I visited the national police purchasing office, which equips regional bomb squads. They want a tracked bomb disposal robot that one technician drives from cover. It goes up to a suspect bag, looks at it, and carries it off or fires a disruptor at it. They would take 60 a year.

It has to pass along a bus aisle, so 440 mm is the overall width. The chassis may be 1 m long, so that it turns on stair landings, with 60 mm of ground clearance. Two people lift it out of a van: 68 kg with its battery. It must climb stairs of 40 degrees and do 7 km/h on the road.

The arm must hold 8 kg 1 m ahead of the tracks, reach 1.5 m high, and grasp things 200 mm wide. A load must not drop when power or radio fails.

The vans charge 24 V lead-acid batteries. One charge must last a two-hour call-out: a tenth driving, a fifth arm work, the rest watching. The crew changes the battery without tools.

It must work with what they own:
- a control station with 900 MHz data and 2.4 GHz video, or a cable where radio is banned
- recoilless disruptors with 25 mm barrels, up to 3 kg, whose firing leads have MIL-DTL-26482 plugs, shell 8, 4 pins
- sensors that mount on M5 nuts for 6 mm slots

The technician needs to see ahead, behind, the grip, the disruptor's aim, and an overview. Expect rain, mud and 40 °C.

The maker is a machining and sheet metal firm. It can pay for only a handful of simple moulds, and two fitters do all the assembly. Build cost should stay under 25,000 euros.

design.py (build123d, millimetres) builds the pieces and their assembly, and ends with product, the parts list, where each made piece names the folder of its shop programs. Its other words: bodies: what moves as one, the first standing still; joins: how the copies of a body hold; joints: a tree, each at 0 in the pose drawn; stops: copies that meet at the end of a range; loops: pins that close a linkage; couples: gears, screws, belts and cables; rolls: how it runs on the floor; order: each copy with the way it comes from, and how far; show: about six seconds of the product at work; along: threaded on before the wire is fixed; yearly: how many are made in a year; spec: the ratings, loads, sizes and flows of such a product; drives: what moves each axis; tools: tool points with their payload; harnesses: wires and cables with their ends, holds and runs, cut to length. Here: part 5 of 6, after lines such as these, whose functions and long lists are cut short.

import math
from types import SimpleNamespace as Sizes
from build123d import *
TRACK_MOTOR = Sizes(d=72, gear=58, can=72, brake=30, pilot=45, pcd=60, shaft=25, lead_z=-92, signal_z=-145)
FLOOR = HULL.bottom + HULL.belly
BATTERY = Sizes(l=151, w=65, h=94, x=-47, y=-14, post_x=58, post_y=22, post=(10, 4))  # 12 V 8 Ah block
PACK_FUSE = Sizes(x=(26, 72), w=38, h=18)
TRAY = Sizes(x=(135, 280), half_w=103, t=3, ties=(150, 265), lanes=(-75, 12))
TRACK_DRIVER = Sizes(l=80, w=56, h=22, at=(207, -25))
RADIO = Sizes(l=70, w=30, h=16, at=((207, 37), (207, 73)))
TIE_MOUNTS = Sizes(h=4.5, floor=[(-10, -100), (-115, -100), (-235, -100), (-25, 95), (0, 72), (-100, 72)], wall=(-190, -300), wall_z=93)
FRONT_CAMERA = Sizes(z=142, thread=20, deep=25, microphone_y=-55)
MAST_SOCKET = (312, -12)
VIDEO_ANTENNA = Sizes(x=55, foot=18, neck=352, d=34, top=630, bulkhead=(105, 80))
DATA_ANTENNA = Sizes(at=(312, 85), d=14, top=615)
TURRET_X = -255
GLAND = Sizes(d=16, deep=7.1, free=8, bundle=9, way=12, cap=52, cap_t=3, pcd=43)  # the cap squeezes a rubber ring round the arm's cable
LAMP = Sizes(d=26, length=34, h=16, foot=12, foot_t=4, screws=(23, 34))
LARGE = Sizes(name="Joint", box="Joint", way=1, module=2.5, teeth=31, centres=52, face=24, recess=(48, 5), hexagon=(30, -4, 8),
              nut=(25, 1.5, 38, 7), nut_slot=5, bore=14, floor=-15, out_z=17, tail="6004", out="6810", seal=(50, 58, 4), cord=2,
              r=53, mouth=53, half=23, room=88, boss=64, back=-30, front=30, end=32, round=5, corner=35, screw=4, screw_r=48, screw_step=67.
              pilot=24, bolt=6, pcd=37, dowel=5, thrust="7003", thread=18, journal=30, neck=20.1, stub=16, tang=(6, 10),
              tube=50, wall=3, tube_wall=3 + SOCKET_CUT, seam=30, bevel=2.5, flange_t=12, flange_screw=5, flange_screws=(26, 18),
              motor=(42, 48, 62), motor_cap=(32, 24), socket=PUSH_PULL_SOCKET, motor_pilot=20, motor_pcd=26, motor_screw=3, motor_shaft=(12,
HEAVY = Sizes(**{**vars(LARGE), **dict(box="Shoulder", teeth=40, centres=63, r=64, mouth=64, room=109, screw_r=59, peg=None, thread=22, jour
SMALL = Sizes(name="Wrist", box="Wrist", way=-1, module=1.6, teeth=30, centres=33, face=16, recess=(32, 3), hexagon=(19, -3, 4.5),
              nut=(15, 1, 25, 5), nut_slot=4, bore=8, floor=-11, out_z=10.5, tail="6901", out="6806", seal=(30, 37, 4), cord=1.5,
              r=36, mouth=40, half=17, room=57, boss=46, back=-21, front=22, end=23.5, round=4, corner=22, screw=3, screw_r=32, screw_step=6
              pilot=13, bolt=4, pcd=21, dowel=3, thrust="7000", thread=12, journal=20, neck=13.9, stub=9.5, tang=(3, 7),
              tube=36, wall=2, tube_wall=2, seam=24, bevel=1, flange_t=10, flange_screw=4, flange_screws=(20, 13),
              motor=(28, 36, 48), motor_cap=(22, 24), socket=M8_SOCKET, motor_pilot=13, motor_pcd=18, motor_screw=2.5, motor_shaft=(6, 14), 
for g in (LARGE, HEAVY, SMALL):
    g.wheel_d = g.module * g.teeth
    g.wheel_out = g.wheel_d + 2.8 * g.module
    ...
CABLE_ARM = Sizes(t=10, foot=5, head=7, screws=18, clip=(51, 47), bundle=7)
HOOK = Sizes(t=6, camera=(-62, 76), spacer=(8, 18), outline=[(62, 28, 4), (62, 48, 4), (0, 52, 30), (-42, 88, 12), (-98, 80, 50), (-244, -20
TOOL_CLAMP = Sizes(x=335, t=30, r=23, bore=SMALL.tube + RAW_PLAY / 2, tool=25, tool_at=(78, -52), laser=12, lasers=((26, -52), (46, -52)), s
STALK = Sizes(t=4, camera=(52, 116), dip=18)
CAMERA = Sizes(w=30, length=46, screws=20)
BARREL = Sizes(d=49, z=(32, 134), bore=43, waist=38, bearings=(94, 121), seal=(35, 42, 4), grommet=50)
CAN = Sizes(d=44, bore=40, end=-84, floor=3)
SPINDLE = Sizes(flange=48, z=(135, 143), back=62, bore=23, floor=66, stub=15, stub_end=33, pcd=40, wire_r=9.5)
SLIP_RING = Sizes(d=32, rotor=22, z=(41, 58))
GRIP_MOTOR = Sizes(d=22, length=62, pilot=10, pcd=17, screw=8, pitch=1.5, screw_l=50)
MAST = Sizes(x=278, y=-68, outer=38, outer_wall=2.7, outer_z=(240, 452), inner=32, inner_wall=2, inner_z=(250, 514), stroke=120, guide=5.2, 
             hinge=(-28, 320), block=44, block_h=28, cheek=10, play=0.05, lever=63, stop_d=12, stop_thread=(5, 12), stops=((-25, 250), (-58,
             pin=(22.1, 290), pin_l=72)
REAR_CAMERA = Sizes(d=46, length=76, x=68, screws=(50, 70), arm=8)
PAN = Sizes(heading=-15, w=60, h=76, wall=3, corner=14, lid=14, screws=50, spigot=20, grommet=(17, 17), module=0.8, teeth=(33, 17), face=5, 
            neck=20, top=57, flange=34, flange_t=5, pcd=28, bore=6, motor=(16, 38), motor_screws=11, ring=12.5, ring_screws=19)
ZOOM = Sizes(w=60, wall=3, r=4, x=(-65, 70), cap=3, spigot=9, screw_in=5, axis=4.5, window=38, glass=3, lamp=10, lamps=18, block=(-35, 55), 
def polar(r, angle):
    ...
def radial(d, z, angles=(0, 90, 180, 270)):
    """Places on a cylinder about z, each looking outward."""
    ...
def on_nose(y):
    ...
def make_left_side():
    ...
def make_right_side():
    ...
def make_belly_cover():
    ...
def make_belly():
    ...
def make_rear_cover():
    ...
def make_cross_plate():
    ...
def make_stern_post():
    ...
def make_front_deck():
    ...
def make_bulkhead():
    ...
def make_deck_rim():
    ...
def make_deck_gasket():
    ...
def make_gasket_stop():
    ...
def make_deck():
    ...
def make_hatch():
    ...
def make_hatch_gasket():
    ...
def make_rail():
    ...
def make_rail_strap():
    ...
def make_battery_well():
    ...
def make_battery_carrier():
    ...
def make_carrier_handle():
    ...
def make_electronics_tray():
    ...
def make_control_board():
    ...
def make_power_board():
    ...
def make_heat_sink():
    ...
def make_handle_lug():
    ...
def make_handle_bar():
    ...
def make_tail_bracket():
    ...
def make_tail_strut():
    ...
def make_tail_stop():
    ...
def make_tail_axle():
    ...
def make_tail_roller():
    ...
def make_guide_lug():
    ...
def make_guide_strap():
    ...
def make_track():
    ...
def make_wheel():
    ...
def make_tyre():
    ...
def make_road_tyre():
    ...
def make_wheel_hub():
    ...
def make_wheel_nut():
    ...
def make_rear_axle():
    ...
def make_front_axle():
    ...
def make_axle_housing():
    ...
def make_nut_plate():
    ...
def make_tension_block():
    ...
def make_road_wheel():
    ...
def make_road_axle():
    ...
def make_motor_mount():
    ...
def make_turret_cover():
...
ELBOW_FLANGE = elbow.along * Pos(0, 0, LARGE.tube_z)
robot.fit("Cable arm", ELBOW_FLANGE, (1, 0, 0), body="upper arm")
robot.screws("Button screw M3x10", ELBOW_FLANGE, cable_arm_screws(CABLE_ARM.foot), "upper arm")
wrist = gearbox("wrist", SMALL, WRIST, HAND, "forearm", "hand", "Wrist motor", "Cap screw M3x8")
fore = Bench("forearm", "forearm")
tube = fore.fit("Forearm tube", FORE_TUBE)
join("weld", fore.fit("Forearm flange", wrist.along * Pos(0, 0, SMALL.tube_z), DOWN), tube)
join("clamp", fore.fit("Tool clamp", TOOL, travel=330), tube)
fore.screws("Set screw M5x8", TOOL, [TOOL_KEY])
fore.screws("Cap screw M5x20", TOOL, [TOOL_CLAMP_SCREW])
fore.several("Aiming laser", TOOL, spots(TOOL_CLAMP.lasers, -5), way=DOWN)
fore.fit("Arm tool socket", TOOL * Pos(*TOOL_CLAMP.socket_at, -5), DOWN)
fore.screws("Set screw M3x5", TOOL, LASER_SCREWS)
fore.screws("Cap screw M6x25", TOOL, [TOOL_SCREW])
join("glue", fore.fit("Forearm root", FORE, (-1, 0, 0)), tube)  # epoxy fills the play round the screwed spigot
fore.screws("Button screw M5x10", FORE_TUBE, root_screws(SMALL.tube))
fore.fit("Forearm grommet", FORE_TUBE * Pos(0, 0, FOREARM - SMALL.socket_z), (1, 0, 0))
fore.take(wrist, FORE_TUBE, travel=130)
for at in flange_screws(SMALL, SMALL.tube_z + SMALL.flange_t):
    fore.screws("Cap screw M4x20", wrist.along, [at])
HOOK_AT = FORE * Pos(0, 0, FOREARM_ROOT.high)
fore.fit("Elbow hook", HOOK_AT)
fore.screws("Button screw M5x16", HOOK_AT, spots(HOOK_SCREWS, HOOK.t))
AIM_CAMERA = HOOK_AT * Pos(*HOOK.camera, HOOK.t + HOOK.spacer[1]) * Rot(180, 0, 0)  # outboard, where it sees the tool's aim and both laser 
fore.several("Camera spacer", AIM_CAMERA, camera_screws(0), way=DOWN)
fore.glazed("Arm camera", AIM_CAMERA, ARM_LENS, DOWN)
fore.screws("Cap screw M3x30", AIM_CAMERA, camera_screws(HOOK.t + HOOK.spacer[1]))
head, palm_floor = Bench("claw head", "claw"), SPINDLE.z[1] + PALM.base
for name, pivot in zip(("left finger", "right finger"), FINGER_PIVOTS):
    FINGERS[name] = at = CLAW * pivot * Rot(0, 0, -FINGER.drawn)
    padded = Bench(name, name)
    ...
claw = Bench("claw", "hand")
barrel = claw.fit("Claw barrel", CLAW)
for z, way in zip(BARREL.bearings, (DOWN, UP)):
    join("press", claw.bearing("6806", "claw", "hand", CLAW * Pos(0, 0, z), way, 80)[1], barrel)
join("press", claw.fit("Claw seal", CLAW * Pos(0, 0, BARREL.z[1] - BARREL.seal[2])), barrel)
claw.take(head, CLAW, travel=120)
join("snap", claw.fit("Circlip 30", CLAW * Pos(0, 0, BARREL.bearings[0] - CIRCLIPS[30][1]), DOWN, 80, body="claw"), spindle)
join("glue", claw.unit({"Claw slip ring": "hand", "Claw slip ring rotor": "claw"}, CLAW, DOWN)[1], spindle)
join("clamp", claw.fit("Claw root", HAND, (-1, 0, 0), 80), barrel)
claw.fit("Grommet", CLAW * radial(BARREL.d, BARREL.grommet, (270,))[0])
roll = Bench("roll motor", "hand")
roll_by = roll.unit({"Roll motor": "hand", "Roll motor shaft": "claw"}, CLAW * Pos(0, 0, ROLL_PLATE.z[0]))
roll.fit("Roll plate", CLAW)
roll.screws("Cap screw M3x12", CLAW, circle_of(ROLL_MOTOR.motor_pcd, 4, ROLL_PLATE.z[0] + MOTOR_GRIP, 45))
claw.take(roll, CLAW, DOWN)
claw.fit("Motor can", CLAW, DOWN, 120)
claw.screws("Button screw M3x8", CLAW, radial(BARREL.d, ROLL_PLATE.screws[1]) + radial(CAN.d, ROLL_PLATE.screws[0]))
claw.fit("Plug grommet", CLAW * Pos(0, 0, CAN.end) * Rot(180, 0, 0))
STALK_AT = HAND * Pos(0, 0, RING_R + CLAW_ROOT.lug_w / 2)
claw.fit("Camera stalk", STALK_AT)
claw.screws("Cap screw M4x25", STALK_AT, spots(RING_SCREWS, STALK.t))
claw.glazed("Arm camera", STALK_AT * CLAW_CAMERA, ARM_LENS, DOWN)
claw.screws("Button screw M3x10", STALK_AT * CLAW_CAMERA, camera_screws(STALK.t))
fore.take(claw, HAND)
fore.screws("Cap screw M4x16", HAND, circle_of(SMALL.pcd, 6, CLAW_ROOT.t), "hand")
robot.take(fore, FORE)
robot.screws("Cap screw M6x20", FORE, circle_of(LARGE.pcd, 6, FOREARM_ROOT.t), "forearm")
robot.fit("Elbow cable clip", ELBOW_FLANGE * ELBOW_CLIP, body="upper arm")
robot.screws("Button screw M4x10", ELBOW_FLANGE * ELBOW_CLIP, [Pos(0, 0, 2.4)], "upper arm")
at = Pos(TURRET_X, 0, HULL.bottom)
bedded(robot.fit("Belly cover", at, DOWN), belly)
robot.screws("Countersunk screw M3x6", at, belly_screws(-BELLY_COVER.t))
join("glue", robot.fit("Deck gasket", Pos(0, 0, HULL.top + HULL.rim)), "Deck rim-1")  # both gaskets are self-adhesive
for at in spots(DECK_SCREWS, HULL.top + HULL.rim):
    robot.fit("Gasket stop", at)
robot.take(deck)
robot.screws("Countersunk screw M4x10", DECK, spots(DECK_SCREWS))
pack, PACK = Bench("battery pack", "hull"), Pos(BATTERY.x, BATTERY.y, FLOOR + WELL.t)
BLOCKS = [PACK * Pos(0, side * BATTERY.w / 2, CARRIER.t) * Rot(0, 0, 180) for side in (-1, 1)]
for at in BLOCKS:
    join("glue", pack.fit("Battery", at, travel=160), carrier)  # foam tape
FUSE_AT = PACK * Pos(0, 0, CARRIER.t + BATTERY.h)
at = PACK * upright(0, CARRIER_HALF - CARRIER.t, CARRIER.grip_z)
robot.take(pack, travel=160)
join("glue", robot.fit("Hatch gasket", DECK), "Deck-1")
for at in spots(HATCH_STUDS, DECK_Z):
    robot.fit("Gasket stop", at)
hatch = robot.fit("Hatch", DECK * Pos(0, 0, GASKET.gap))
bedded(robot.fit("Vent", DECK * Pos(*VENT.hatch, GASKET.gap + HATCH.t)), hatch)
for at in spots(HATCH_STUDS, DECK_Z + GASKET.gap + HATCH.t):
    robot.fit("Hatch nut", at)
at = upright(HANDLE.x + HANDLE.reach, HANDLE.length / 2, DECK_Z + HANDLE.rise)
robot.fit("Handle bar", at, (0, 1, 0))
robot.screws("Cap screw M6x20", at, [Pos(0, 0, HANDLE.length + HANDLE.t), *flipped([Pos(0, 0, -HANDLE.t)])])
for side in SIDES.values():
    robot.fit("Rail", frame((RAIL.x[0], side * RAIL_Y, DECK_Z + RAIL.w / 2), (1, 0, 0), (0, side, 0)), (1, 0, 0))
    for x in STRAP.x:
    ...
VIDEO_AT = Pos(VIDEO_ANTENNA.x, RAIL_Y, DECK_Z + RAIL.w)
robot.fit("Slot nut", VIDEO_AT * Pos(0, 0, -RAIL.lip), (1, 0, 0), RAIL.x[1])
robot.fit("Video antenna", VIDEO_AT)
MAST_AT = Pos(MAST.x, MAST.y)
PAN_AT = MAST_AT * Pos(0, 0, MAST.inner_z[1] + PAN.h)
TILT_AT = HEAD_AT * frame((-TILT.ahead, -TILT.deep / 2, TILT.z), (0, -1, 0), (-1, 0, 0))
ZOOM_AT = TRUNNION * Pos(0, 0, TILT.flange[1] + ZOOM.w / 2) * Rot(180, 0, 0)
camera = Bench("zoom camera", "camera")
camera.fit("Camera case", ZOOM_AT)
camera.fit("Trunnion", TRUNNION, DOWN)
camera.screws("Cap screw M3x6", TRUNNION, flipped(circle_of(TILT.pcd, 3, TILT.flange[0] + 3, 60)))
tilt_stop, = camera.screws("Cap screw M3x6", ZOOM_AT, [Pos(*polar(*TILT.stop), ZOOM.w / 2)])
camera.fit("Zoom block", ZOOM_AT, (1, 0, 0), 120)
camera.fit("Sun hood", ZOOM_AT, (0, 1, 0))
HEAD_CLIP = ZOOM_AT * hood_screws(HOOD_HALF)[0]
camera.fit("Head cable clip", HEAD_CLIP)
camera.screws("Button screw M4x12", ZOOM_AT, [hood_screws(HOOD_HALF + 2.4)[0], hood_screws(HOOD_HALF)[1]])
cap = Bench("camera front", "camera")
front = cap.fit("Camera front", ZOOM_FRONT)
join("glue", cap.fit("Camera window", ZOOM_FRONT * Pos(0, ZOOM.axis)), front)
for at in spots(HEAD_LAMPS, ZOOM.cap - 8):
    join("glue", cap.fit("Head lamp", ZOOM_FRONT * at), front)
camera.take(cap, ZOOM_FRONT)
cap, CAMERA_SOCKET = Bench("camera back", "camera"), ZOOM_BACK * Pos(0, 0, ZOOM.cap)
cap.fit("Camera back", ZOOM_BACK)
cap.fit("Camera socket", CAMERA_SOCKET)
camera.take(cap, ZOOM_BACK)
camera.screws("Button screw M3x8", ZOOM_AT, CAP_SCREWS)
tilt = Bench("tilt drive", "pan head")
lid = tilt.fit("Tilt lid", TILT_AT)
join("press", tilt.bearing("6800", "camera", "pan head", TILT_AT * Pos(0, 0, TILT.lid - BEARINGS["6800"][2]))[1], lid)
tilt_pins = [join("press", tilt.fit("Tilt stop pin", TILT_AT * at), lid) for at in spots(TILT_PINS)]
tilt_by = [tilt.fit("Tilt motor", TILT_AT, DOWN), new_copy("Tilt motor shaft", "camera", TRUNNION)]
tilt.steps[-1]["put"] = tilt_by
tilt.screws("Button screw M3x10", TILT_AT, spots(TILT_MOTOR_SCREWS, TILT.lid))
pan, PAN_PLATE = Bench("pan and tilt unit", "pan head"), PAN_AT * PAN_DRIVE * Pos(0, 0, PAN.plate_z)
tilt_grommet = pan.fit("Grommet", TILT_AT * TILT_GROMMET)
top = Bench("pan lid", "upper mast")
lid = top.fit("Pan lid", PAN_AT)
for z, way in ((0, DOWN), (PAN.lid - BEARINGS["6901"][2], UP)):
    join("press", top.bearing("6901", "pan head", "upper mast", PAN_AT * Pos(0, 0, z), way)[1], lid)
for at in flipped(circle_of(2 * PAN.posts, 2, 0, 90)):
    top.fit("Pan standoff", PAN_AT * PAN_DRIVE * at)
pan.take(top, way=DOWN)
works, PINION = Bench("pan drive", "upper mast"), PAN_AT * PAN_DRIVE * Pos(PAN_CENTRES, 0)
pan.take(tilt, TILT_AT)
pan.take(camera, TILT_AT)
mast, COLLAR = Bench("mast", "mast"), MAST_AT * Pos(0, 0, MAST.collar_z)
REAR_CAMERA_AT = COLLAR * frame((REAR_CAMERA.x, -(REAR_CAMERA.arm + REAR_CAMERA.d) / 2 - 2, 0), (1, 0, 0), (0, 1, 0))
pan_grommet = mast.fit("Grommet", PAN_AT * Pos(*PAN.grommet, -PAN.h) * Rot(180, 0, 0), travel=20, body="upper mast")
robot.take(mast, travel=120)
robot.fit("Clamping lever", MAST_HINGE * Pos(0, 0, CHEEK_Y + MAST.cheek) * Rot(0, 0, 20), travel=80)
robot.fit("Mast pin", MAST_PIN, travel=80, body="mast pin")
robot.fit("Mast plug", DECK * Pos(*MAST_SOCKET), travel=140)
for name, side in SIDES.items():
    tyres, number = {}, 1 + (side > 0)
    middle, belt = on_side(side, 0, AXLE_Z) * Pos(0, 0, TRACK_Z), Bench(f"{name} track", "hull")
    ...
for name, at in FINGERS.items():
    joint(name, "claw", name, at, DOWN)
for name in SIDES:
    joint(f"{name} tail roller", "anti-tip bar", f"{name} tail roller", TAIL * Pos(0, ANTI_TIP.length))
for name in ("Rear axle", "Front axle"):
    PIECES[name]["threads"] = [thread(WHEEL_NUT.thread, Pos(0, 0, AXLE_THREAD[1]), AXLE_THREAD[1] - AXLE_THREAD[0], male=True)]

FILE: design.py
# ---------------------------------------------------------------- wiring

PINS = {name: nets.split() for name, nets in {  # the nets of the boards' plugs, from pin 1 on
    "link": "VARM VARM VARM GND GND GND +12V +12R GND +24V CONTACTOR GND",
    "arm motors": "SHOULDER_A SHOULDER_A SHOULDER_B SHOULDER_B ELBOW_A ELBOW_A ELBOW_B ELBOW_B",
    "hand motors": "WRIST_A WRIST_B ROLL_A ROLL_B GRIP_A GRIP_B BRAKES SHOULDER_BRAKE BRAKES ELBOW_BRAKE",
    "arm signals": "+3V3 GND SHOULDER_ANGLE +3V3 GND ELBOW_ANGLE +3V3 GND WRIST_ANGLE +12V GND AIM_VIDEO +12V GND CLAW_VIDEO +12V LAMP +12V LAMP +5V LASER +5V LASER",
    "turret motor": "TURRET_A TURRET_B",
    "nose": "+3V3 GND TURRET_ANGLE +12V GND FRONT_VIDEO MIC GND",
    "speaker": "SPEAKER GND",
    "mast": "+12V GND REAR_VIDEO PAN_A PAN_B TILT_A TILT_B +12V GND MAST_VIDEO ZOOM LAMP",
    "rear panel": "LINE_A LINE_B TETHER_VIDEO GND TETHER_OUT TETHER_IN GND TO_KEY KEYED",
    "arm tools": "TOOL1_A TOOL1_B TOOL2_A TOOL2_B",
    "rear tools": "TOOL3_A TOOL3_B TOOL4_A TOOL4_B",
    "track driver": "DRIVE_TX DRIVE_RX GND",
    "data radio": "DATA_12V GND RADIO_TX RADIO_RX AUDIO_IN",
    "video radio": "VIDEO_12V GND RADIO_VIDEO AUDIO_OUT"}.items()}
COLOURS = {"GND": "black", "+3V3": "orange", "+5V": "orange", "+12V": "red", "+12R": "red", "12V": "red", "+24V": "red", "VARM": "red", "TRACKS": "red", "BRAKES": "red", "BAT": "red", "CHARGE": "red",
           "A": "brown", "B": "blue", "VIDEO": "yellow", "ANGLE": "green"}
FINE, SIGNAL, MAIN = "AWG28 PTFE", "AWG26 PTFE", "AWG6 silicone"
THIN_CABLE, TOOL_CABLE = ({"kind": f"{cores} screened PTFE robot cable", "d": d} for cores, d in (("3x0.08", 2.1), ("4x0.14", 2.9)))
TRACK_AMPS = 26  # of one motor at its rated torque
ARM_AMPS = 12  # the controller slows the joints so that together they draw no more
MAIN_AMPS = 2 * TRACK_AMPS + ARM_AMPS + 2  # with the electronics
AFT, AHEAD = (1, 0, 0), (-1, 0, 0)
ANGLED_LUG = {"by": "ring M5", "out": UP}  # bent at a right angle, so that its cable rises clear of the chain
FREE_LENGTHS = {  # of each harness's runs, in their order
    "Battery": [69, 125], "Fuse lead 1": [76], "Fuse lead 2": [76], "Battery feed": [135, 116, 120, 135], "Track supply plus": [130], "Track supply minus": [130], "Left drive": [115], "Left drive signals": [140],
    "Right drive": [125], "Right drive signals": [115], "Track driver lead": [140], "Data radio lead": [145], "Video radio lead": [145], "Power switch": [105],
    "Stop button": [120], "Charge socket": [105], "Hull": [65, 70, 60, 85, 70, 116, 43, 100, 80, 115, 90, 140], "Turret drive": [115, 110], "Speaker": [148],
    "Nose": [85, 102, 105, 132, 112, 85, 80, 130],
    "Arm": [115, 135, 145, 255, 107, 122, 512, 159, 83, 149, 96, 103, 228, 85, 44, 43, 75, 65, 58, 109, 85], "Shoulder sensor": [140, 22.2], "Elbow sensor": [97, 22.2],
    "Forearm": [36, 36, 102, 290, 148, 115, 100, 49, 80, 90, 80, 140, 71, 80, 107, 105, 280, 105, 65, 120, 90, 60],
    "Claw ring": [65], "Grip": [85], "Data coax": [148], "Video coax": [148], "Antenna lead": [85], "Mast": [190, 80, 280, 44, 35, 32], "Head": [83, 29, 43, 170, 140], "Zoom camera": [70, 60, 120, 120]}
HARNESSES = []


class Harness:
    def __init__(self, name, after, by="lead"):
        self.ends, self.holds, self.runs, self.wires, self.cables = {}, {}, [], [], []
        HARNESSES.append({"name": name, "after": after, **vars(self)})
        self.by, self.lengths, self.taken = by, iter(FREE_LENGTHS[name]), {}

    def plug(self, name, board, ref, **words):
        self.ends[name] = {"board": f"{board} board-1", "ref": ref, **words}

    def end(self, name, copy, place, out=UP, by=None, **words):
        self.ends[name] = {**({"on": copy} if copy else {}), "by": by or self.by, "at": spot(place), "out": toward(place, *out), **words}

    def hold(self, name, place, along=UP, **words):
        self.holds[name] = {"at": spot(place), "along": toward(place, *along), **words}

    def run(self, start, end, points=(), place=ORIGIN, **words):
        self.runs.append({"via": [start, next(self.lengths), *[spot(place, *p) for p in points], end], **words})

    def wire(self, start, nets, *shares):
        """Deals the pins of `start` out in turn; a share is (end, how many, wire or cable, amps). Screens are earthed at the board."""
        pins = iter(enumerate(nets, 1))
        for end, count, size, amps in shares:
            first, cores = self.taken.get(end, 0) + 1, []
            for there, (pin, net) in zip(range(first, first + count), pins):
                colour, self.taken[end] = COLOURS.get(net.split("_")[-1], "white"), there
                cores.append([net, str(pin), str(there), colour, 0.02 if colour in ("yellow", "green") else amps])
            if isinstance(size, dict):
                self.cables.append({**size, "from": start, "to": end, "cores": cores})
            else:
                self.wires += [[net, f"{start}.{pin}", f"{end}.{there}", f"{size} {colour}", load] for net, pin, there, colour, load in cores]


def on_tube(d, bundle, z, angle):
    return Pos(*polar((d + bundle) / 2 + 0.2, angle), z)


def on_mount(number, bundle):
    return {"place": PLACES["Tie mount"][number - 1] * Pos(0, 0, TIE_MOUNTS.h + bundle / 2 + 0.2), "along": AFT, "tie": f"Tie mount-{number}"}


def on_tray(x, y, bundle):
    return {"place": TRAY_AT * Pos(x, y, bundle / 2 + 0.2), "along": AFT, "tie": "Electronics tray-1"}


def on_module(module, at, way, y):
    return {"place": TRAY_AT * Pos(at[0] + way * module.l / 2, at[1] + y, module.h / 2), "out": (way, 0, 0), "row": [0, 1, 0]}

# Supply rails
#   BAT     24 V: two 12 V blocks with an 80 A fuse between them, by "Battery" and "Battery feed" to the power board; charged through a 5 A fuse.
#           A call-out is a tenth driving (160 W), a fifth arm work (90 W) and the rest watching, brakes on (37 W): 60 W, or 2.3 hours from the pack's 140 Wh.
#           Driving alone empties it in 2.7 km; it is changed through the hatch without tools
#   TRACKS  24 V, 52 A, 120 A for 5 s while the arm rests, 60 A fuse: behind the 90 A contactor, which the stop button or the watchdog opens; by "Track supply" to the track driver
#   VARM    24 V, 15 A fuse: behind the contactor, by "Hull" to the control board, where each bridge, the brakes and the arming key have a fuse of their own
#   +24V    5 A fuse straight from BAT, so that radios and cameras outlive a drive's fuse; behind the power switch it feeds +12V (2 A: cameras, lamps), +12R (2 A: radios), +5V and +3V3
# Drivers and inputs
#   track motors, brakes, encoders      track driver, 2 x 40 A       "Left drive", "Right drive" and their "signals"
#   turret motor                        DRV8873, 5 A fuse            "Turret drive"
#   shoulder and elbow motors           DRV8873, 7 A fuse            "Arm", on two wires and two contacts a pole
#   shoulder and elbow brakes           low-side switches            "Arm"; springs apply them when VARM drops
#   wrist motor                         DRV8871, limited to 3.5 A    "Arm", "Forearm"; it is cut off when its angle stands still for 1 s
#   roll and grip motors                DRV8871, limited to 2 A      "Arm", "Forearm"; the grip also by "Claw ring", its slip ring and "Grip"
#   pan and tilt motors                 DRV8871, limited to 0.6 A    "Hull", "Mast"; the tilt also by the slip ring and "Head"
#   four angle sensors                  filters, the ADC             "Nose", "Arm", "Shoulder sensor", "Elbow sensor", "Forearm"
#   five cameras                        video switch and buffer      "Nose", "Arm", "Forearm", "Mast", "Head", "Zoom camera"
#   two radios                          high-side switches           their leads; both are off on the tether, which carries data, video and sound
#   four tool outputs, 1.6 A pulses     key, isolated store, relays  1 and 2 by "Arm" and "Forearm", 3 and 4 by "Hull"
#   stop button, power switch           power board                  harnesses of their names
POSTS = {(k, side): block * Pos(BATTERY.post_x, side * BATTERY.post_y, BATTERY.h + BATTERY.post[1]) for k, block in enumerate(BLOCKS, 1) for side in (-1, 1)}
PACK_PLUG = PACK * Pos(42, -32, BATTERY.h + 30)
h = Harness("Battery", "Pack fuse-1", "ring M5")
h.end("plus", "Battery-1", POSTS[1, 1], AHEAD, row=UP)
h.end("minus", "Battery-2", POSTS[2, -1], AHEAD, row=UP)
h.end("plug", None, PACK_PLUG, AHEAD, "SB50", row=[0, -1, 0], mates="Battery feed.pack", amps=120)
h.run("plug", "plus")
h.run("plug", "minus")
h.wire("plug", ["GND", "BAT"], ("minus", 1, MAIN, MAIN_AMPS), ("plus", 1, MAIN, MAIN_AMPS))
for k, side in ((1, -1), (2, 1)):
    h = Harness(f"Fuse lead {k}", "Pack fuse-1")
    h.end("post", f"Battery-{k}", POSTS[k, side], AHEAD, "ring M5", row=UP)
    h.end("fuse", "Pack fuse-1", FUSE_AT * Pos(PACK_FUSE.x[0], side * (BATTERY.w / 2 - BATTERY.post_y), PACK_FUSE.h / 2), AHEAD)
    h.run("post", "fuse")
    h.wire("post", [f"MIDDLE_{k}"], ("fuse", 1, MAIN, MAIN_AMPS))

h = Harness("Battery feed", "Video radio-1")
h.end("pack", None, PACK_PLUG, AFT, "SB50", row=[0, -1, 0], mates="Battery.plug", after="@battery pack", amps=120)
h.plug("minus", "Power", "J7", **ANGLED_LUG)
h.plug("plus", "Power", "J1", **ANGLED_LUG)
for name, x in zip(("front", "rear"), TRAY.ties):
    h.hold(name, **on_tray(x, TRAY.lanes[0], 14.4))
h.run("pack", "front")
h.run("front", "rear")
h.run("rear", "minus", [(300, -70, 168)])
h.run("rear", "plus", [(316, -72, 170)])
h.wire("pack", ["GND", "BAT"], ("minus", 1, MAIN, MAIN_AMPS), ("plus", 1, MAIN, MAIN_AMPS))

for name, ref, net, y in (("minus", "J8", "GND", -23), ("plus", "J2", "TRACKS", -14)):
    h = Harness(f"Track supply {name}", "Video radio-1")
    h.plug("board", "Power", ref, **ANGLED_LUG)
    h.end("driver", "Track driver-1", by="ferrule", **on_module(TRACK_DRIVER, TRACK_DRIVER.at, 1, y))
    h.run("board", "driver", [(288, TRACK_DRIVER.at[1] + y, 180)])
    h.wire("board", [net], ("driver", 1, "AWG8 silicone", 2 * TRACK_AMPS))

for number, (name, side) in enumerate(SIDES.items(), 1):
    for kind, d, z, by, y, nets, size, amps in (("drive", TRACK_MOTOR.d - 2, TRACK_MOTOR.lead_z, "ferrule", {-1: 0, 1: 14}, ["TRACK_A", "TRACK_B"], "AWG10 silicone", TRACK_AMPS),
                                               ("drive signals", TRACK_MOTOR.d - 6, TRACK_MOTOR.signal_z, "JST PH 6", {-1: 17, 1: -15}, "BRAKE_A BRAKE_B +5V GND COUNT_A COUNT_B".split(), SIGNAL, 0.4)):
        h = Harness(f"{name.title()} {kind}", "Video radio-1")
        h.end("motor", f"Track motor-{number}", MOTORS[name] * radial(d, z, (20,))[0])
        h.end("driver", "Track driver-1", by=by, **on_module(TRACK_DRIVER, TRACK_DRIVER.at, -side, y[side]), **({"pitch": 7.6} if by == "ferrule" else {"keyed": "each lead reaches its own end only"}))
        h.run("motor", "driver", [(50, 32, z), (40, 62, z + 16)], MOTORS[name])
        h.wire("driver", nets, ("motor", len(nets), size, amps))

for name, ref, module, at, y in (("Track driver", "J10", TRACK_DRIVER, TRACK_DRIVER.at, -2), ("Data radio", "J11", RADIO, RADIO.at[0], 3), ("Video radio", "J12", RADIO, RADIO.at[1], -4)):
    h, nets = Harness(f"{name} lead", "Video radio-1"), PINS[name.lower()]
    h.plug("board", "Control", ref)
    h.end("unit", f"{name}-1", by=f"JST PH {len(nets)}", **on_module(module, at, -1, y))
    h.run("board", "unit", [(120, at[1] + y, 165), (138, at[1] + y, 192)])
    h.wire("board", nets, ("unit", len(nets), SIGNAL, 0.4))

for name, ref, deep, nets, size, amps, via in (("Power switch", "J5", SWITCH_DEEP, ["+24V", "KEY"], "AWG20 silicone", 1.5, (336, 84, 165)),
                                               ("Stop button", "J6", SWITCH_DEEP, ["STOP", "COIL"], "AWG24 silicone", 0.1, (336, -38, 165)),
                                               ("Charge socket", "J4", SOCKET_DEEP, ["GND", "CHARGE"], "AWG18 silicone", 3, (352, -82, 162))):
    h = Harness(name, "Video radio-1")
    h.plug("board", "Power", ref, fitted_in_place=True)
    h.end("panel", f"{name}-1", PANEL[name] * Pos(0, 0, -deep), DOWN)
    h.run("board", "panel", [via])
    h.wire("board", nets, ("panel", 2, size, amps))

h = Harness("Hull", "Video radio-1")
h.plug("control", "Control", "J1")
h.plug("power", "Power", "J3")
h.plug("mast", "Control", "J8", fitted_in_place=True)
h.plug("outlets", "Control", "J9", fitted_in_place=True)
h.plug("tools", "Control", "J14", fitted_in_place=True, keyed="the video radio's lead is too short to reach it")
h.end("mast socket", "Mast socket-1", DECK * Pos(*MAST_SOCKET, -SOCKET_DEEP), DOWN, "JST PHD 2x6", row=[0, 1, 0])
for name, deep in (("Tether socket", SOCKET_DEEP), ("Tool socket", SOCKET_DEEP), ("Arming key", SWITCH_DEEP)):
    h.end(name.lower(), f"{name}-1", PANEL[name] * Pos(0, 0, -deep), DOWN, "solder", pitch=2.5)
for name, x in zip(("front", "rear"), TRAY.ties):
    h.hold(name, **on_tray(x, TRAY.lanes[1], 10))
h.hold("rise", Pos(100, TRAY.lanes[1], 150))
h.hold("fork", Pos(305, 18, 184), (1, 0.3, -0.3))
for name in ("control", "mast", "outlets", "tools"):
    h.run(name, "rise")
for start, end in (("rise", "front"), ("front", "rear"), ("rear", "fork")):
    h.run(start, end, cover="braid")
h.run("fork", "power", [(324, 18, 155)])
h.run("fork", "tether socket")
h.run("fork", "tool socket")
h.run("fork", "arming key")
h.run("fork", "mast socket", [(345, 14, 172), (345, -12, 168), (316, -12, 184)])
h.wire("control", PINS["link"], ("power", 12, "AWG20 PTFE", 2.5))
h.wire("mast", PINS["mast"], *[("mast socket", count, size, 0.4) for count, size in ((3, THIN_CABLE), (4, SIGNAL), (3, THIN_CABLE), (2, SIGNAL))])
h.wire("outlets", PINS["rear panel"], ("tether socket", 7, SIGNAL, 0.05), ("arming key", 2, SIGNAL, 0.5))
h.wire("tools", PINS["rear tools"], ("tool socket", 4, TOOL_CABLE, 0.5))

h = Harness("Turret drive", "Video radio-1")
h.plug("board", "Control", "J5")
h.end("motor", "Turret motor-1", PLACES["Turret motor"][0] * Pos(0, 0, -sum(LARGE.motor[1:])), DOWN)
h.hold("floor", **on_mount(4, 2.8))
h.run("board", "floor", [(30, 90, 122)], cover="twisted")
h.run("floor", "motor", [(-70, 96, 120)], cover="twisted")
h.wire("board", PINS["turret motor"], ("motor", 2, "AWG20 PTFE", 2.8))

h = Harness("Speaker", "Video radio-1")
h.plug("board", "Control", "J7")
h.end("speaker", "Speaker-1", SPEAKER_AT * Pos(13, 0, -18), AFT)
h.run("board", "speaker", [(90, -102, 160)], cover="twisted")
h.wire("board", PINS["speaker"], ("speaker", 2, SIGNAL, 0.3))

h = Harness("Nose", "Video radio-1")
h.plug("board", "Control", "J6", fitted_in_place=True)
h.end("sensor", "Joint angle sensor-1", TURRET_BOX * radial(LARGE.sensor[0], LARGE.back - 6, (165,))[0])
h.end("camera", "Front camera-1", on_nose(0) * Pos(0, 0, -FRONT_CAMERA.deep), DOWN)
h.end("microphone", "Microphone-1", on_nose(FRONT_CAMERA.microphone_y) * Pos(0, 0, -SOCKET_DEEP), DOWN)
for number, name in enumerate(("rear", "middle", "side", "front"), 5):
    h.hold(name, **on_mount(number, 4.2))
h.hold("fork", Pos(-335, 50, 110), (-0.2, -1, 0.5))
h.run("board", "rear", [(42, 64, 110)])
h.run("rear", "middle")
h.run("middle", "side")
h.run("side", "sensor", [(-228, 98, 100), (-252, 55, 106)])
h.run("side", "front")
h.run("front", "fork", [(-328, 94, 98)], cover="ties")
h.run("fork", "camera", [(-336, 12, 134)])
h.run("fork", "microphone", [(-345, -35, 128)])
h.wire("board", PINS["nose"], ("sensor", 3, THIN_CABLE, 0.02), ("camera", 3, THIN_CABLE, 0.2), ("microphone", 2, SIGNAL, 0.02))

# The arm's loom is bent, and nowhere twisted: under the turret it winds and unwinds as a flat spiral on the floor, and it crosses shoulder and elbow in their planes.
# It stays on the hull when the arm is unplugged and taken off. Forearm and claw are wired and tested on the bench
FOREARM_NETS = PINS["hand motors"][:6] + PINS["arm signals"][6:15] + PINS["arm signals"][19:]
ARM_WIRE, CLAW_WIRE = "AWG22 PTFE", "AWG24 PTFE"
PAIRS = {name: (UPPER * on_tube(LARGE.tube, d, z, angle), by) for name, d, z, angle, by in (
    ("forearm", 12, 188, 58, "push-pull 19"), ("tool", 12, 188, 31, "push-pull 4"), ("shoulder sensor", 7, 164, -56, "M5 3"), ("elbow sensor", 7, 250, -56, "M5 3"))}
MOTOR_PLUG = {"keyed": "each lead reaches its own motor only"}


def half_pair(h, name, way, other, **words):
    place, by = PAIRS[name]
    h.end(name, None, place, way, by, mates=f"{other}.{name}", body="upper arm", keyed="each lead reaches its own mate only", **words)


h = Harness("Arm", "Cable arm-1")
for name, ref in (("arm motors", "J2"), ("hand motors", "J3"), ("arm signals", "J4"), ("arm tools", "J13")):
    h.plug(name, "Control", ref, fitted_in_place=True)
for name in ("Shoulder", "Elbow"):
    at = PLACES[f"{name} motor"][0]
    h.end(name.lower(), f"{name} motor-1", at * motor_socket(LARGE), by="push-pull 6", exit=toward(at, *UP), **MOTOR_PLUG)
    half_pair(h, f"{name.lower()} sensor", UP if name == "Shoulder" else DOWN, f"{name} sensor")
for name in ("forearm", "tool"):
    half_pair(h, name, DOWN, "Forearm", after="@forearm")
for k in (1, 2):
    h.end(f"lamp {k}", f"Turret lamp-{k}", PLACES["Turret lamp"][k - 1] * Pos(LAMP.length / 2, 0, LAMP.h), AFT)
for number, name in enumerate(("side", "middle", "floor"), 1):
    h.hold(name, **on_mount(number, GLAND.bundle + 1))
h.hold("guide", GUIDE_AT * GUIDE_EYE, by="Cable guide-1")
h.hold("gland", GLAND_AT * Pos(0, 0, GLAND.free / 2 - GLAND.deep), by="Turret cable seal-1")
for number, (name, at) in enumerate((("cheek", CHEEK_CLIP), ("turret", TURRET_CLIP)), 1):
    h.hold(name, at * Pos(*clip_eye(GLAND.bundle)), (0, 1, 0), by=f"Turret cable clip-{number}")
for k, (bundle, z, angle) in enumerate(((9.6, 112, 40), (4.4, 285, -40)), 1):
    h.hold(f"upper {k}", UPPER * on_tube(LARGE.tube, bundle, z, angle), tie="Upper arm tube-1")
h.hold("fork", UPPER * on_tube(LARGE.tube, 5.4, 182, 0), body="upper arm")
h.run("arm motors", "side", [(52, -96, 120)])
h.run("hand motors", "side", [(52, -76, 130), (32, -98, 108)])
h.run("arm signals", "side", [(42, -55, 122), (32, -94, 98)])
h.run("arm tools", "side", [(72, 45, 135), (50, -50, 142), (26, -90, 112)])
h.run("side", "middle")
h.run("middle", "floor")
h.run("floor", "guide", [(*polar(r, -110 - 42 * k), 7) for k, r in enumerate((96, 84, 70, 61, 59, 59, 59, 58, 56, 54))], Pos(TURRET_X, 0, FLOOR), cover="braid")
h.run("guide", "gland", [(-30, 1, -17), (-13, 5, -15), (0, 0, 4)], GUIDE_AT, cover="braid")
h.run("gland", "turret", [(5, -1, 39), (21, -3, 45), (39, 10, 38)], TURRET_AT, cover="braid")
h.run("turret", "lamp 1", [(48, 6, 32), (40, -30, 33), (10, -60, 42)], TURRET_AT, cover="sleeve")
h.run("turret", "lamp 2", [(38, 62, 33), (8, 68, 40)], TURRET_AT, cover="sleeve")
h.run("turret", "cheek", [(34, 54, 36), (6, 55, 40), (-14, 54, 57)], TURRET_AT, cover="braid")
h.run("cheek", "upper 1", [(0, -30, -60), (4, 15, -60), (-18, 60, -42)], SHOULDER, cover="braid")
h.run("upper 1", "shoulder", cover="sleeve")
h.run("upper 1", "forearm", cover="braid")
h.run("upper 1", "tool")
h.run("upper 1", "fork", [(*polar(29, 14), 146)], UPPER, cover="braid")
h.run("fork", "shoulder sensor", [(*polar(31, -6), 198), (*polar(31, -28), 204), (*polar(31, -52), 198)], UPPER)
h.run("fork", "elbow sensor", [(*polar(27, -28), 203)], UPPER)
h.run("fork", "upper 2", cover="sleeve")
h.run("upper 2", "elbow", cover="sleeve")
h.wire("arm motors", PINS["arm motors"], ("shoulder", 4, ARM_WIRE, 5.7 / 2), ("elbow", 4, ARM_WIRE, 4.8 / 2))
h.wire("hand motors", PINS["hand motors"], ("forearm", 2, ARM_WIRE, 1.8), ("forearm", 4, CLAW_WIRE, 1.2), *[(name, 2, SIGNAL, 0.3) for name in ("shoulder", "elbow")])
h.wire("arm signals", PINS["arm signals"], *[(name, 3, THIN_CABLE, 0.02) for name in ("shoulder sensor", "elbow sensor", "forearm")], *[("forearm", 3, THIN_CABLE, 0.17)] * 2,
       ("lamp 1", 2, FINE, 0.25), ("lamp 2", 2, FINE, 0.25), ("forearm", 4, FINE, 0.1))
h.wire("arm tools", PINS["arm tools"], ("tool", 4, TOOL_CABLE, 0.5))

for number, (name, box, angle, way, z, via) in enumerate((("shoulder", SHOULDER, 110, DOWN, 118, [(-18, 55, -36), (-25, 76, -20), (-31, 84, 5)]), ("elbow", ELBOW, 130, UP, 296, [(-32, 60, -33)])), 2):
    h = Harness(f"{name.title()} sensor", "Cable arm-1")
    h.end("sensor", f"Joint angle sensor-{number}", box * radial(LARGE.sensor[0], LARGE.back - 7, (angle,))[0])
    half_pair(h, f"{name} sensor", way, "Arm")
    h.hold("tube", UPPER * on_tube(LARGE.tube, 2.2, z, -56), tie="Upper arm tube-1")
    h.run("sensor", "tube", via, box)
    h.run("tube", f"{name} sensor")
    h.wire("sensor", ["+3V3", "GND", f"{name.upper()}_ANGLE"], (f"{name} sensor", 3, THIN_CABLE, 0.02))

GRIP_PLUG = CLAW * on_tube(CAN.d, 11.4, -20, 290)
h = Harness("Forearm", "@claw")
for name in ("forearm", "tool"):
    half_pair(h, name, UP, "Arm", after="@forearm")
at = PLACES["Wrist motor"][0]
h.end("wrist", "Wrist motor-1", at * motor_socket(SMALL), by="M8 3", exit=toward(at, *DOWN), **MOTOR_PLUG)
h.end("roll", "Roll motor-1", PLACES["Roll motor"][0] * ROLL_SOCKET, by="M8 3", fitted_in_place=True, **MOTOR_PLUG)
h.end("grip", None, GRIP_PLUG, DOWN, "M8 3", mates="Claw ring.plug", body="hand", fitted_in_place=True, keyed="sockets here, pins at the roll motor")
h.end("wrist sensor", "Wrist angle sensor-1", WRIST * radial(SMALL.sensor[0], SMALL.back - 4.5, (225,))[0])
h.end("aiming camera", "Arm camera-1", AIM_CAMERA * Pos(0, CAMERA.w / 2, -CAMERA.w / 2), (0, 1, 0), "M5 3")
h.end("claw camera", "Arm camera-2", STALK_AT * CLAW_CAMERA * Pos(-18, CAMERA.w / 2, -CAMERA.w / 2), (0, 1, 0), "M5 3", fitted_in_place=True)
h.end("tool socket", "Arm tool socket-1", PLACES["Arm tool socket"][0] * Pos(0, 0, LASER_L))
for k in (1, 2):
    h.end(f"laser {k}", f"Aiming laser-{k}", PLACES["Aiming laser"][k - 1] * Pos(0, 0, LASER_L))
h.hold("upper", UPPER * on_tube(LARGE.tube, 7.8, 256, 45), tie="Upper arm tube-1", after="@forearm")
h.hold("elbow", ELBOW_FLANGE * ELBOW_CLIP * Pos(*clip_eye(CABLE_ARM.bundle)), (0, 1, 0), by="Elbow cable clip-1", after="Elbow cable clip-1")
for k, (z, angle) in enumerate(((200, 175), (248, 165), (382, 115), (450, 80), (555, 55)), 1):
    h.hold(f"fore {k}", FORE_TUBE * on_tube(SMALL.tube, 7.8 if k < 3 else 6, z, angle), tie="Forearm tube-1")
h.hold("root", FORE_TUBE * on_tube(SMALL.tube, 2.2, 112, 85), tie="Forearm tube-1")
h.hold("hook", HOOK_AT * Pos(6, 40, HOOK.t + 1.3), AFT, tie="Elbow hook-1")
h.hold("can", CLAW * on_tube(CAN.d, 4.4, -45, 235), tie="Motor can-1")
h.hold("can mouth", CLAW * on_tube(CAN.d, 2.2, 18, 245), tie="Motor can-1")
h.hold("stalk", STALK_AT * Pos(56.6, -95, STALK.t / 2), (2, 5, 0), tie="Camera stalk-1")
h.run("forearm", "upper", cover="braid")
h.run("tool", "upper")
h.run("upper", "elbow", cover="braid")
h.run("elbow", "fore 1", [(2, 22, 58), (-28, 4, 58), (-72, 34, 56), (-118, 58, 54)], ELBOW, cover="braid")
h.run("fore 1", "root", [(*polar(23, 168), 212), (*polar(21, 125), 222), (*polar(23, 80), 210), (*polar(22, 76), 180)], FORE_TUBE)
h.run("root", "hook", [(70, 46, 8), (36, 46, 8)], HOOK_AT)
h.run("hook", "aiming camera", [(-22, 32, 20), (-50, 18, 34)], HOOK_AT)
h.run("fore 1", "fore 2", cover="braid")
h.run("fore 2", "laser 1", cover="sleeve")
h.run("fore 2", "laser 2", cover="sleeve")
h.run("fore 2", "tool socket")
h.run("fore 2", "fore 3", [(*polar(31, 138), TOOL_CLAMP.x)], FORE_TUBE, cover="braid")
h.run("fore 3", "fore 4", cover="braid")
h.run("fore 4", "wrist", cover="sleeve")
h.run("fore 4", "fore 5", cover="braid")
h.run("fore 5", "wrist sensor", [(-26, -44, -25)], WRIST)
h.run("fore 5", "can", [(-10, -48, -36), (-2, -18, -50), (0, 0, -29), (0, 0, 33), (2, -3, 54), (14, -18, 70)], WRIST, cover="braid")
h.run("can", "roll", [(*polar(28, 235), -80), (*polar(24, 235), -106), (*polar(8, 235), -112)], CLAW, cover="sleeve")

h.run("can", "grip", [(-9, -25, -68), (6, -28, -68)], CLAW, cover="sleeve")
h.run("can", "can mouth", [(*polar(36, 235), -62), (*polar(48, 238), -44), (*polar(30, 243), -8)], CLAW)
h.run("can mouth", "stalk", [(0, -30, 38), (26, -20, 44)], CLAW)
h.run("stalk", "claw camera")
h.wire("forearm", FOREARM_NETS, ("wrist", 2, ARM_WIRE, 1.8), *[(name, 2, CLAW_WIRE, 1.2) for name in ("roll", "grip")], ("wrist sensor", 3, THIN_CABLE, 0.02),
       *[(f"{name} camera", 3, THIN_CABLE, 0.17) for name in ("aiming", "claw")], ("laser 1", 2, FINE, 0.1), ("laser 2", 2, FINE, 0.1))
h.wire("tool", PINS["arm tools"], ("tool socket", 4, TOOL_CABLE, 0.5))

h = Harness("Claw ring", "Motor can-1")
h.end("ring", "Claw slip ring-1", CLAW * radial(SLIP_RING.d, BARREL.grommet, (270,))[0])
h.end("plug", None, GRIP_PLUG, UP, "M8 3", mates="Forearm.grip", body="hand", fitted_in_place=True)
h.run("ring", "plug", [(0, -28, BARREL.grommet), (3, -37, 40)], CLAW, cover="sleeve")
h.wire("ring", ["GRIP_A", "GRIP_B"], ("plug", 2, SIGNAL, 1.2))

# The grip motor's leads reach out of the barrel, where they are soldered to the slip ring; their slack is then fed back into the spindle's bore
h = Harness("Grip", "Claw spindle-1")
h.end("motor", "Grip motor-1", CLAW * Pos(0, 6, SPINDLE.z[1] - GRIP_MOTOR.length), DOWN)
h.end("ring", "Claw slip ring rotor-1", CLAW * Pos(SPINDLE.wire_r, 0, SLIP_RING.z[1]), by="solder")
h.run("motor", "ring", [*[(*polar(8.5, 30 - 60 * k), 76 - k) for k in range(7)], (SPINDLE.wire_r, 0, SPINDLE.floor - 1)], CLAW)
h.wire("motor", ["GRIP_A", "GRIP_B"], ("ring", 2, SIGNAL, 1.2))

for name, radio, way, y, copy, foot, via in (("Data", 0, 1, -4, "Data antenna-1", DATA_ANTENNA.at, [(292, 42, 186), (304, 54, 150), (312, 80, 160)]),
                                             ("Video", 1, -1, 8, "Coax bulkhead-1", VIDEO_ANTENNA.bulkhead, [(128, 84, 182), (112, 88, 140), (92, 84, 158)])):
    h = Harness(f"{name} coax", "Video radio-1")
    h.end("radio", f"{name} radio-1", by="SMA", **on_module(RADIO, RADIO.at[radio], way, y))
    h.end("deck", copy, DECK * Pos(*foot, -SOCKET_DEEP), DOWN, "SMA")
    h.run("radio", "deck", via)
    h.cables.append({"kind": "coax RG178", "d": 1.8, "from": "radio", "to": "deck"})

h = Harness("Antenna lead", "Video antenna-1")
h.end("antenna", "Video antenna-1", VIDEO_AT * radial(VIDEO_ANTENNA.foot + 2, 32, (-35,))[0], (1, 0, 1))
h.end("deck", "Coax bulkhead-1", DECK * Pos(*VIDEO_ANTENNA.bulkhead, SOCKET_H), by="SMA")
h.run("antenna", "deck", [(90, 90, 284)])
h.cables.append({"kind": "coax RG178", "d": 1.8, "from": "antenna", "to": "deck"})

# The mast's lead loops round its hinge, and bows out beside the slide
h = Harness("Mast", pan_grommet, "solder")
h.end("plug", "Mast socket-1", DECK * Pos(*MAST_SOCKET, PLUG_H), by="M12 12", drawn="Mast plug-1", fitted_in_place=True)
h.end("rear camera", "Rear camera-1", REAR_CAMERA_AT * radial(REAR_CAMERA.d, -22, (270,))[0], by="M5 3")
h.end("pan", "Pan motor-1", PLACES["Pan motor"][0] * radial(PAN.motor[0] - 1, 2 - PAN.motor[1], (180,))[0], pitch=3)
h.end("ring", "Pan slip ring-1", PAN_PLATE * Pos(0, 0, -20), DOWN, pitch=1.5)
h.hold("lower", MAST_AT * on_tube(MAST.outer, 5.2, 362, 60), tie="Outer mast-1")
h.hold("upper", MAST_AT * on_tube(MAST.inner, 4.2, 486, 45), tie="Inner mast-1")
h.hold("box", PAN_AT * Pos(14, 14, 11 - PAN.h), (-1, -1, 1.6), body="upper mast")
h.run("plug", "lower", [(330, 10, 310), (345, -12, 322), (310, -40, 322)], cover="braid")
h.run("lower", "rear camera", [(308, -66, 388)])
h.run("lower", "upper", [(292, -25, 388), (296, 25, 390), (298, 48, 425), (296, 25, 460), (293, -28, 462)], cover="braid")
h.run("upper", "box", [(*PAN.grommet, -PAN.h)], PAN_AT)
h.run("box", "pan")
h.run("box", "ring")
h.wire("plug", PINS["mast"], ("rear camera", 3, THIN_CABLE, 0.17), ("pan", 2, FINE, 0.2), ("ring", 2, FINE, 0.3), ("ring", 3, THIN_CABLE, 0.4), ("ring", 2, FINE, 0.17))

# The slip ring's leads are threaded while the tilt case is open, and plug into the camera's back
h = Harness("Head", "@pan drive")
h.end("ring", "Pan slip ring rotor-1", PAN_PLATE * Pos(0, 0, 14))
h.end("tilt", "Tilt motor-1", TILT_AT * Pos(-62.5, 0, -12.5), AHEAD, "solder")
h.end("camera", "Camera socket-1", CAMERA_SOCKET * Pos(0, 0, 3), by="M8 6", exit=toward(ZOOM_AT, 0, 1, 0), fitted_in_place=True)
h.hold("case", TILT_AT * Pos(-66, 18, -19), (-0.6, -1, -0.2), body="pan head")
h.hold("grommet", TILT_AT * TILT_GROMMET, by=tilt_grommet)
h.hold("hood", HEAD_CLIP * Pos(*clip_eye(3)), (0, 1, 0), by="Head cable clip-1")
h.run("ring", "case", [(0, 0, 0)], TILT_AT * TILT_FOOT, cover="sleeve")
h.run("case", "tilt", [(-73, 6, -14)], TILT_AT)
h.run("case", "grommet", [(-70, 0, -22)], TILT_AT)
h.run("grommet", "hood", [(-60, -52, -24), (-26, -58, -32), (-2, -44, -4), (1, -36, 24)], TILT_AT, cover="sleeve")
h.run("hood", "camera", [(-16, 36, -20), (-58, 42, -10), (-82, 38, -2)], ZOOM_AT, cover="sleeve")
h.wire("ring", PINS["mast"][5:], ("tilt", 2, FINE, 0.3), ("camera", 5, FINE, 0.4))

h = Harness("Zoom camera", "@camera front")
h.end("socket", "Camera socket-1", CAMERA_SOCKET * Pos(0, 0, -VENT_DEEP), DOWN, "solder", pitch=1.2)
h.end("zoom", "Zoom block-1", ZOOM_AT * Pos(ZOOM.block[0], 16, 0), AHEAD, "JST GH 4", row=toward(ZOOM_AT, *UP))
h.hold("fork", ZOOM_AT * Pos(ZOOM.block[0] - 8, -21, 0), AFT, body="camera")
h.run("socket", "fork", [(-50, 4, 10), (-50, -8, 20), (-53, -19, 8)], ZOOM_AT)
h.run("fork", "zoom", [(-53, -14, -10), (-50, 8, -10)], ZOOM_AT)
for k, side in ((1, 1), (2, -1)):
    h.end(f"lamp {k}", f"Head lamp-{k}", PLACES["Head lamp"][k - 1], DOWN)
    h.run("fork", f"lamp {k}", [(0, -23, side * 12), (42, -22, side * 22)], ZOOM_AT)
h.wire("socket", PINS["mast"][7:], ("zoom", 4, FINE, 0.4), ("lamp 1", 1, FINE, 0.17))
h.wires += [["LAMP_LINK", "lamp 1.2", "lamp 2.1", f"{FINE} white", 0.17], ["+12V", "socket.1", "lamp 2.2", f"{FINE} red", 0.17]]


def copies(name, piece):
    return [place * piece for place in PLACES[name]]


if __name__ == "__main__":
    assembly = Compound(children=[
        *copies("Belly", make_belly()),  # Belly
        *copies("Left side", make_left_side()),  # Left side
        *copies("Right side", make_right_side()),  # Right side
        *copies("Front deck", make_front_deck()),  # Front deck
        *copies("Bulkhead", make_bulkhead()),  # Bulkhead
        *copies("Stern post", make_stern_post()),  # Stern post
        *copies("Deck rim", make_deck_rim()),  # Deck rim
        *copies("Battery well", make_battery_well()),  # Battery well
        *copies("Tension block", make_tension_block()),  # Tension block
        *copies("Deck", make_deck()),  # Deck
        *copies("Hatch", make_hatch()),  # Hatch
        *copies("Rear cover", make_rear_cover()),  # Rear cover
        *copies("Cross plate", make_cross_plate()),  # Cross plate
        *copies("Battery carrier", make_battery_carrier()),  # Battery carrier
        *copies("Electronics tray", make_electronics_tray()),  # Electronics tray
        *copies("Rail strap", make_rail_strap()),  # Rail strap
        *copies("Sun hood", make_sun_hood()),  # Sun hood
        *copies("Pan motor plate", make_pan_motor_plate()),  # Pan motor plate
        *copies("Gasket stop", make_gasket_stop()),  # Gasket stop
        *copies("Heat sink", make_heat_sink()),  # Heat sink
        *copies("Rail", make_rail()),  # Rail
        *copies("Handle lug", make_handle_lug()),  # Handle lug
        *copies("Handle bar", make_handle_bar()),  # Handle bar
        *copies("Carrier handle", make_carrier_handle()),  # Carrier handle
        *copies("Tail bracket", make_tail_bracket()),  # Tail bracket
        *copies("Tail strut", make_tail_strut()),  # Tail strut
        *copies("Wheel", make_wheel()),  # Wheel
        *copies("Road wheel", make_road_wheel()),  # Road wheel
        *copies("Wheel hub", make_wheel_hub()),  # Wheel hub
        *copies("Axle housing", make_axle_housing()),  # Axle housing
        *copies("Motor mount", make_motor_mount()),  # Motor mount
        *copies("Joint housing", make_joint_housing()),  # Joint housing
        *copies("Joint cover", make_joint_cover()),  # Joint cover
        *copies("Joint motor plug", make_joint_motor_plug()),  # Joint motor plug
        *copies("Wrist housing", make_wrist_housing()),  # Wrist housing
        *copies("Wrist cover", make_wrist_cover()),  # Wrist cover
        *copies("Wrist motor plug", make_wrist_motor_plug()),  # Wrist motor plug
        *copies("Turret plate", make_turret_plate()),  # Turret plate
        *copies("Drive cheek", make_drive_cheek()),  # Drive cheek
        *copies("Idle cheek", make_idle_cheek()),  # Idle cheek
        *copies("Shoulder housing", make_shoulder_housing()),  # Shoulder housing
        *copies("Shoulder cover", make_shoulder_cover()),  # Shoulder cover
        *copies("Turret cover", make_turret_cover()),  # Turret cover
        *copies("Gland cap", make_gland_cap()),  # Gland cap
        *copies("Cable guide", make_cable_guide()),  # Cable guide
        *copies("Belly cover", make_belly_cover()),  # Belly cover
        *copies("Cable arm", make_cable_arm()),  # Cable arm
        *copies("Upper arm flange", make_upper_arm_flange()),  # Upper arm flange
        *copies("Forearm flange", make_forearm_flange()),  # Forearm flange
        *copies("Upper arm tube", make_upper_arm_tube()),  # Upper arm tube
        *copies("Forearm tube", make_forearm_tube()),  # Forearm tube
        *copies("Forearm root", make_forearm_root()),  # Forearm root
        *copies("Elbow hook", make_elbow_hook()),  # Elbow hook
        *copies("Tool clamp", make_tool_clamp()),  # Tool clamp
        *copies("Claw root", make_claw_root()),  # Claw root
        *copies("Camera stalk", make_camera_stalk()),  # Camera stalk
        *copies("Claw barrel", make_claw_barrel()),  # Claw barrel
        *copies("Motor can", make_motor_can()),  # Motor can
        *copies("Roll plate", make_roll_plate()),  # Roll plate
        *copies("Mast cheek", make_mast_cheek()),  # Mast cheek
        *copies("Tapped mast cheek", make_tapped_mast_cheek()),  # Tapped mast cheek
        *copies("Mast stop", make_mast_stop()),  # Mast stop
        *copies("Mast hinge", make_mast_hinge()),  # Mast hinge
        *copies("Outer mast", make_outer_mast()),  # Outer mast
        *copies("Inner mast", make_inner_mast()),  # Inner mast
        *copies("Mast collar", make_mast_collar()),  # Mast collar
        *copies("Pan box", make_pan_box()),  # Pan box
        *copies("Pan lid", make_pan_lid()),  # Pan lid
        *copies("Pan spindle", make_pan_spindle()),  # Pan spindle
        *copies("Tilt case", make_tilt_case()),  # Tilt case
        *copies("Tilt lid", make_tilt_lid()),  # Tilt lid
        *copies("Trunnion", make_trunnion()),  # Trunnion
        *copies("Camera case", make_camera_case()),  # Camera case
        *copies("Camera front", make_camera_front()),  # Camera front
        *copies("Camera back", make_camera_back()),  # Camera back
        *copies("Palm", make_palm()),  # Palm
        *copies("Finger", make_finger()),  # Finger
        *copies("Claw spindle", make_claw_spindle()),  # Claw spindle
        *copies("Rear axle", make_rear_axle()),  # Rear axle
        *copies("Front axle", make_front_axle()),  # Front axle
        *copies("Road axle", make_road_axle()),  # Road axle
        *copies("Joint shaft", make_joint_shaft()),  # Joint shaft
        *copies("Wrist shaft", make_wrist_shaft()),  # Wrist shaft
        *copies("Joint worm", make_joint_worm()),  # Joint worm
        *copies("Shoulder worm", make_shoulder_worm()),  # Shoulder worm
        *copies("Wrist worm", make_wrist_worm()),  # Wrist worm
        *copies("Nut plate", make_nut_plate()),  # Nut plate
        *copies("Wheel nut", make_wheel_nut()),  # Wheel nut
        *copies("Tail axle", make_tail_axle()),  # Tail axle
        *copies("Tail stop", make_tail_stop()),  # Tail stop
        *copies("Pan pinion", make_pan_pinion()),  # Pan pinion
        *copies("Joint worm wheel", make_worm_wheel(LARGE)),  # Joint worm wheel
        *copies("Shoulder worm wheel", make_worm_wheel(HEAVY)),  # Shoulder worm wheel
        *copies("Wrist worm wheel", make_worm_wheel(SMALL)),  # Wrist worm wheel
        *copies("Crosshead", make_crosshead()),  # Crosshead
        *copies("Pan gear", make_pan_gear()),  # Pan gear
        *copies("Cheek bush", make_cheek_bush()),  # Cheek bush
        *copies("Guide lug", make_guide_lug()),  # Guide lug
        *copies("Guide strap", make_guide_strap()),  # Guide strap
        *copies("Tail roller", make_tail_roller()),  # Tail roller
        *copies("Track", make_track()),  # Track
        *copies("Tyre", make_tyre()),  # Tyre
        *copies("Road tyre", make_road_tyre()),  # Road tyre
        *copies("Finger pad", make_finger_pad()),  # Finger pad
        *copies("Finger liner", make_finger_liner()),  # Finger liner
        *copies("Deck gasket", make_deck_gasket()),  # Deck gasket
        *copies("Hatch gasket", make_hatch_gasket()),  # Hatch gasket
        *copies("Control board", make_control_board()),  # Control board
        *copies("Power board", make_power_board()),  # Power board
        *copies("Button screw M3x8", make_button_screw(3, 8)),  # Button screw M3x8
        *copies("Cap screw M6x16", make_cap_screw(6, 16)),  # Cap screw M6x16
        *copies("Cap screw M6x25", make_cap_screw(6, 25)),  # Cap screw M6x25
        *copies("Set screw M5x5", make_set_screw(5, 5)),  # Set screw M5x5
        *copies("Button screw M5x16", make_button_screw(5, 16)),  # Button screw M5x16
        *copies("Cap screw M3x12", make_cap_screw(3, 12)),  # Cap screw M3x12
        *copies("Cap screw M3x8", make_cap_screw(3, 8)),  # Cap screw M3x8
        *copies("Button screw M6x12", make_button_screw(6, 12)),  # Button screw M6x12
        *copies("Button screw M3x6", make_button_screw(3, 6)),  # Button screw M3x6
        *copies("Button screw M4x10", make_button_screw(4, 10)),  # Button screw M4x10
        *copies("Button screw M5x20", make_button_screw(5, 20)),  # Button screw M5x20
        *copies("Cap screw M4x12", make_cap_screw(4, 12)),  # Cap screw M4x12
        *copies("Cap screw M6x20", make_cap_screw(6, 20)),  # Cap screw M6x20
        *copies("Button screw M5x10", make_button_screw(5, 10)),  # Button screw M5x10
        *copies("Cap screw M5x20", make_cap_screw(5, 20)),  # Cap screw M5x20
        *copies("Set screw M3x5", make_set_screw(3, 5)),  # Set screw M3x5
        *copies("Cap screw M2.5x12", make_cap_screw(2.5, 12)),  # Cap screw M2.5x12
        *copies("Cap screw M2.5x8", make_cap_screw(2.5, 8)),  # Cap screw M2.5x8
        *copies("Button screw M4x12", make_button_screw(4, 12)),  # Button screw M4x12
        *copies("Cap screw M4x16", make_cap_screw(4, 16)),  # Cap screw M4x16
        *copies("Cap screw M4x25", make_cap_screw(4, 25)),  # Cap screw M4x25
        *copies("Button screw M3x10", make_button_screw(3, 10)),  # Button screw M3x10
        *copies("Countersunk screw M3x6", make_countersunk_screw(3, 6)),  # Countersunk screw M3x6
        *copies("Countersunk screw M4x10", make_countersunk_screw(4, 10)),  # Countersunk screw M4x10
        *copies("Button screw M5x8", make_button_screw(5, 8)),  # Button screw M5x8
        *copies("Cap screw M3x6", make_cap_screw(3, 6)),  # Cap screw M3x6
        *copies("Cap screw M2x5", make_cap_screw(2, 5)),  # Cap screw M2x5
        *copies("Set screw M2.5x4", make_set_screw(2.5, 4)),  # Set screw M2.5x4
        *copies("Cap screw M5x16", make_cap_screw(5, 16)),  # Cap screw M5x16
        *copies("Cap screw M3x16", make_cap_screw(3, 16)),  # Cap screw M3x16
        *copies("Cap screw M3x30", make_cap_screw(3, 30)),  # Cap screw M3x30
        *copies("Cap screw M4x20", make_cap_screw(4, 20)),  # Cap screw M4x20
        *copies("Cap screw M5x12", make_cap_screw(5, 12)),  # Cap screw M5x12
        *copies("Cap screw M5x18", make_cap_screw(5, 18)),  # Cap screw M5x18
        *copies("Cap screw M5x25", make_cap_screw(5, 25)),  # Cap screw M5x25
        *copies("Cap screw M6x30", make_cap_screw(6, 30)),  # Cap screw M6x30
        *copies("Button screw M6x14", make_button_screw(6, 14)),  # Button screw M6x14
        *copies("Set screw M5x8", make_set_screw(5, 8)),  # Set screw M5x8
        *copies("Track screw M6x16", make_track_screw()),  # Track screw M6x16
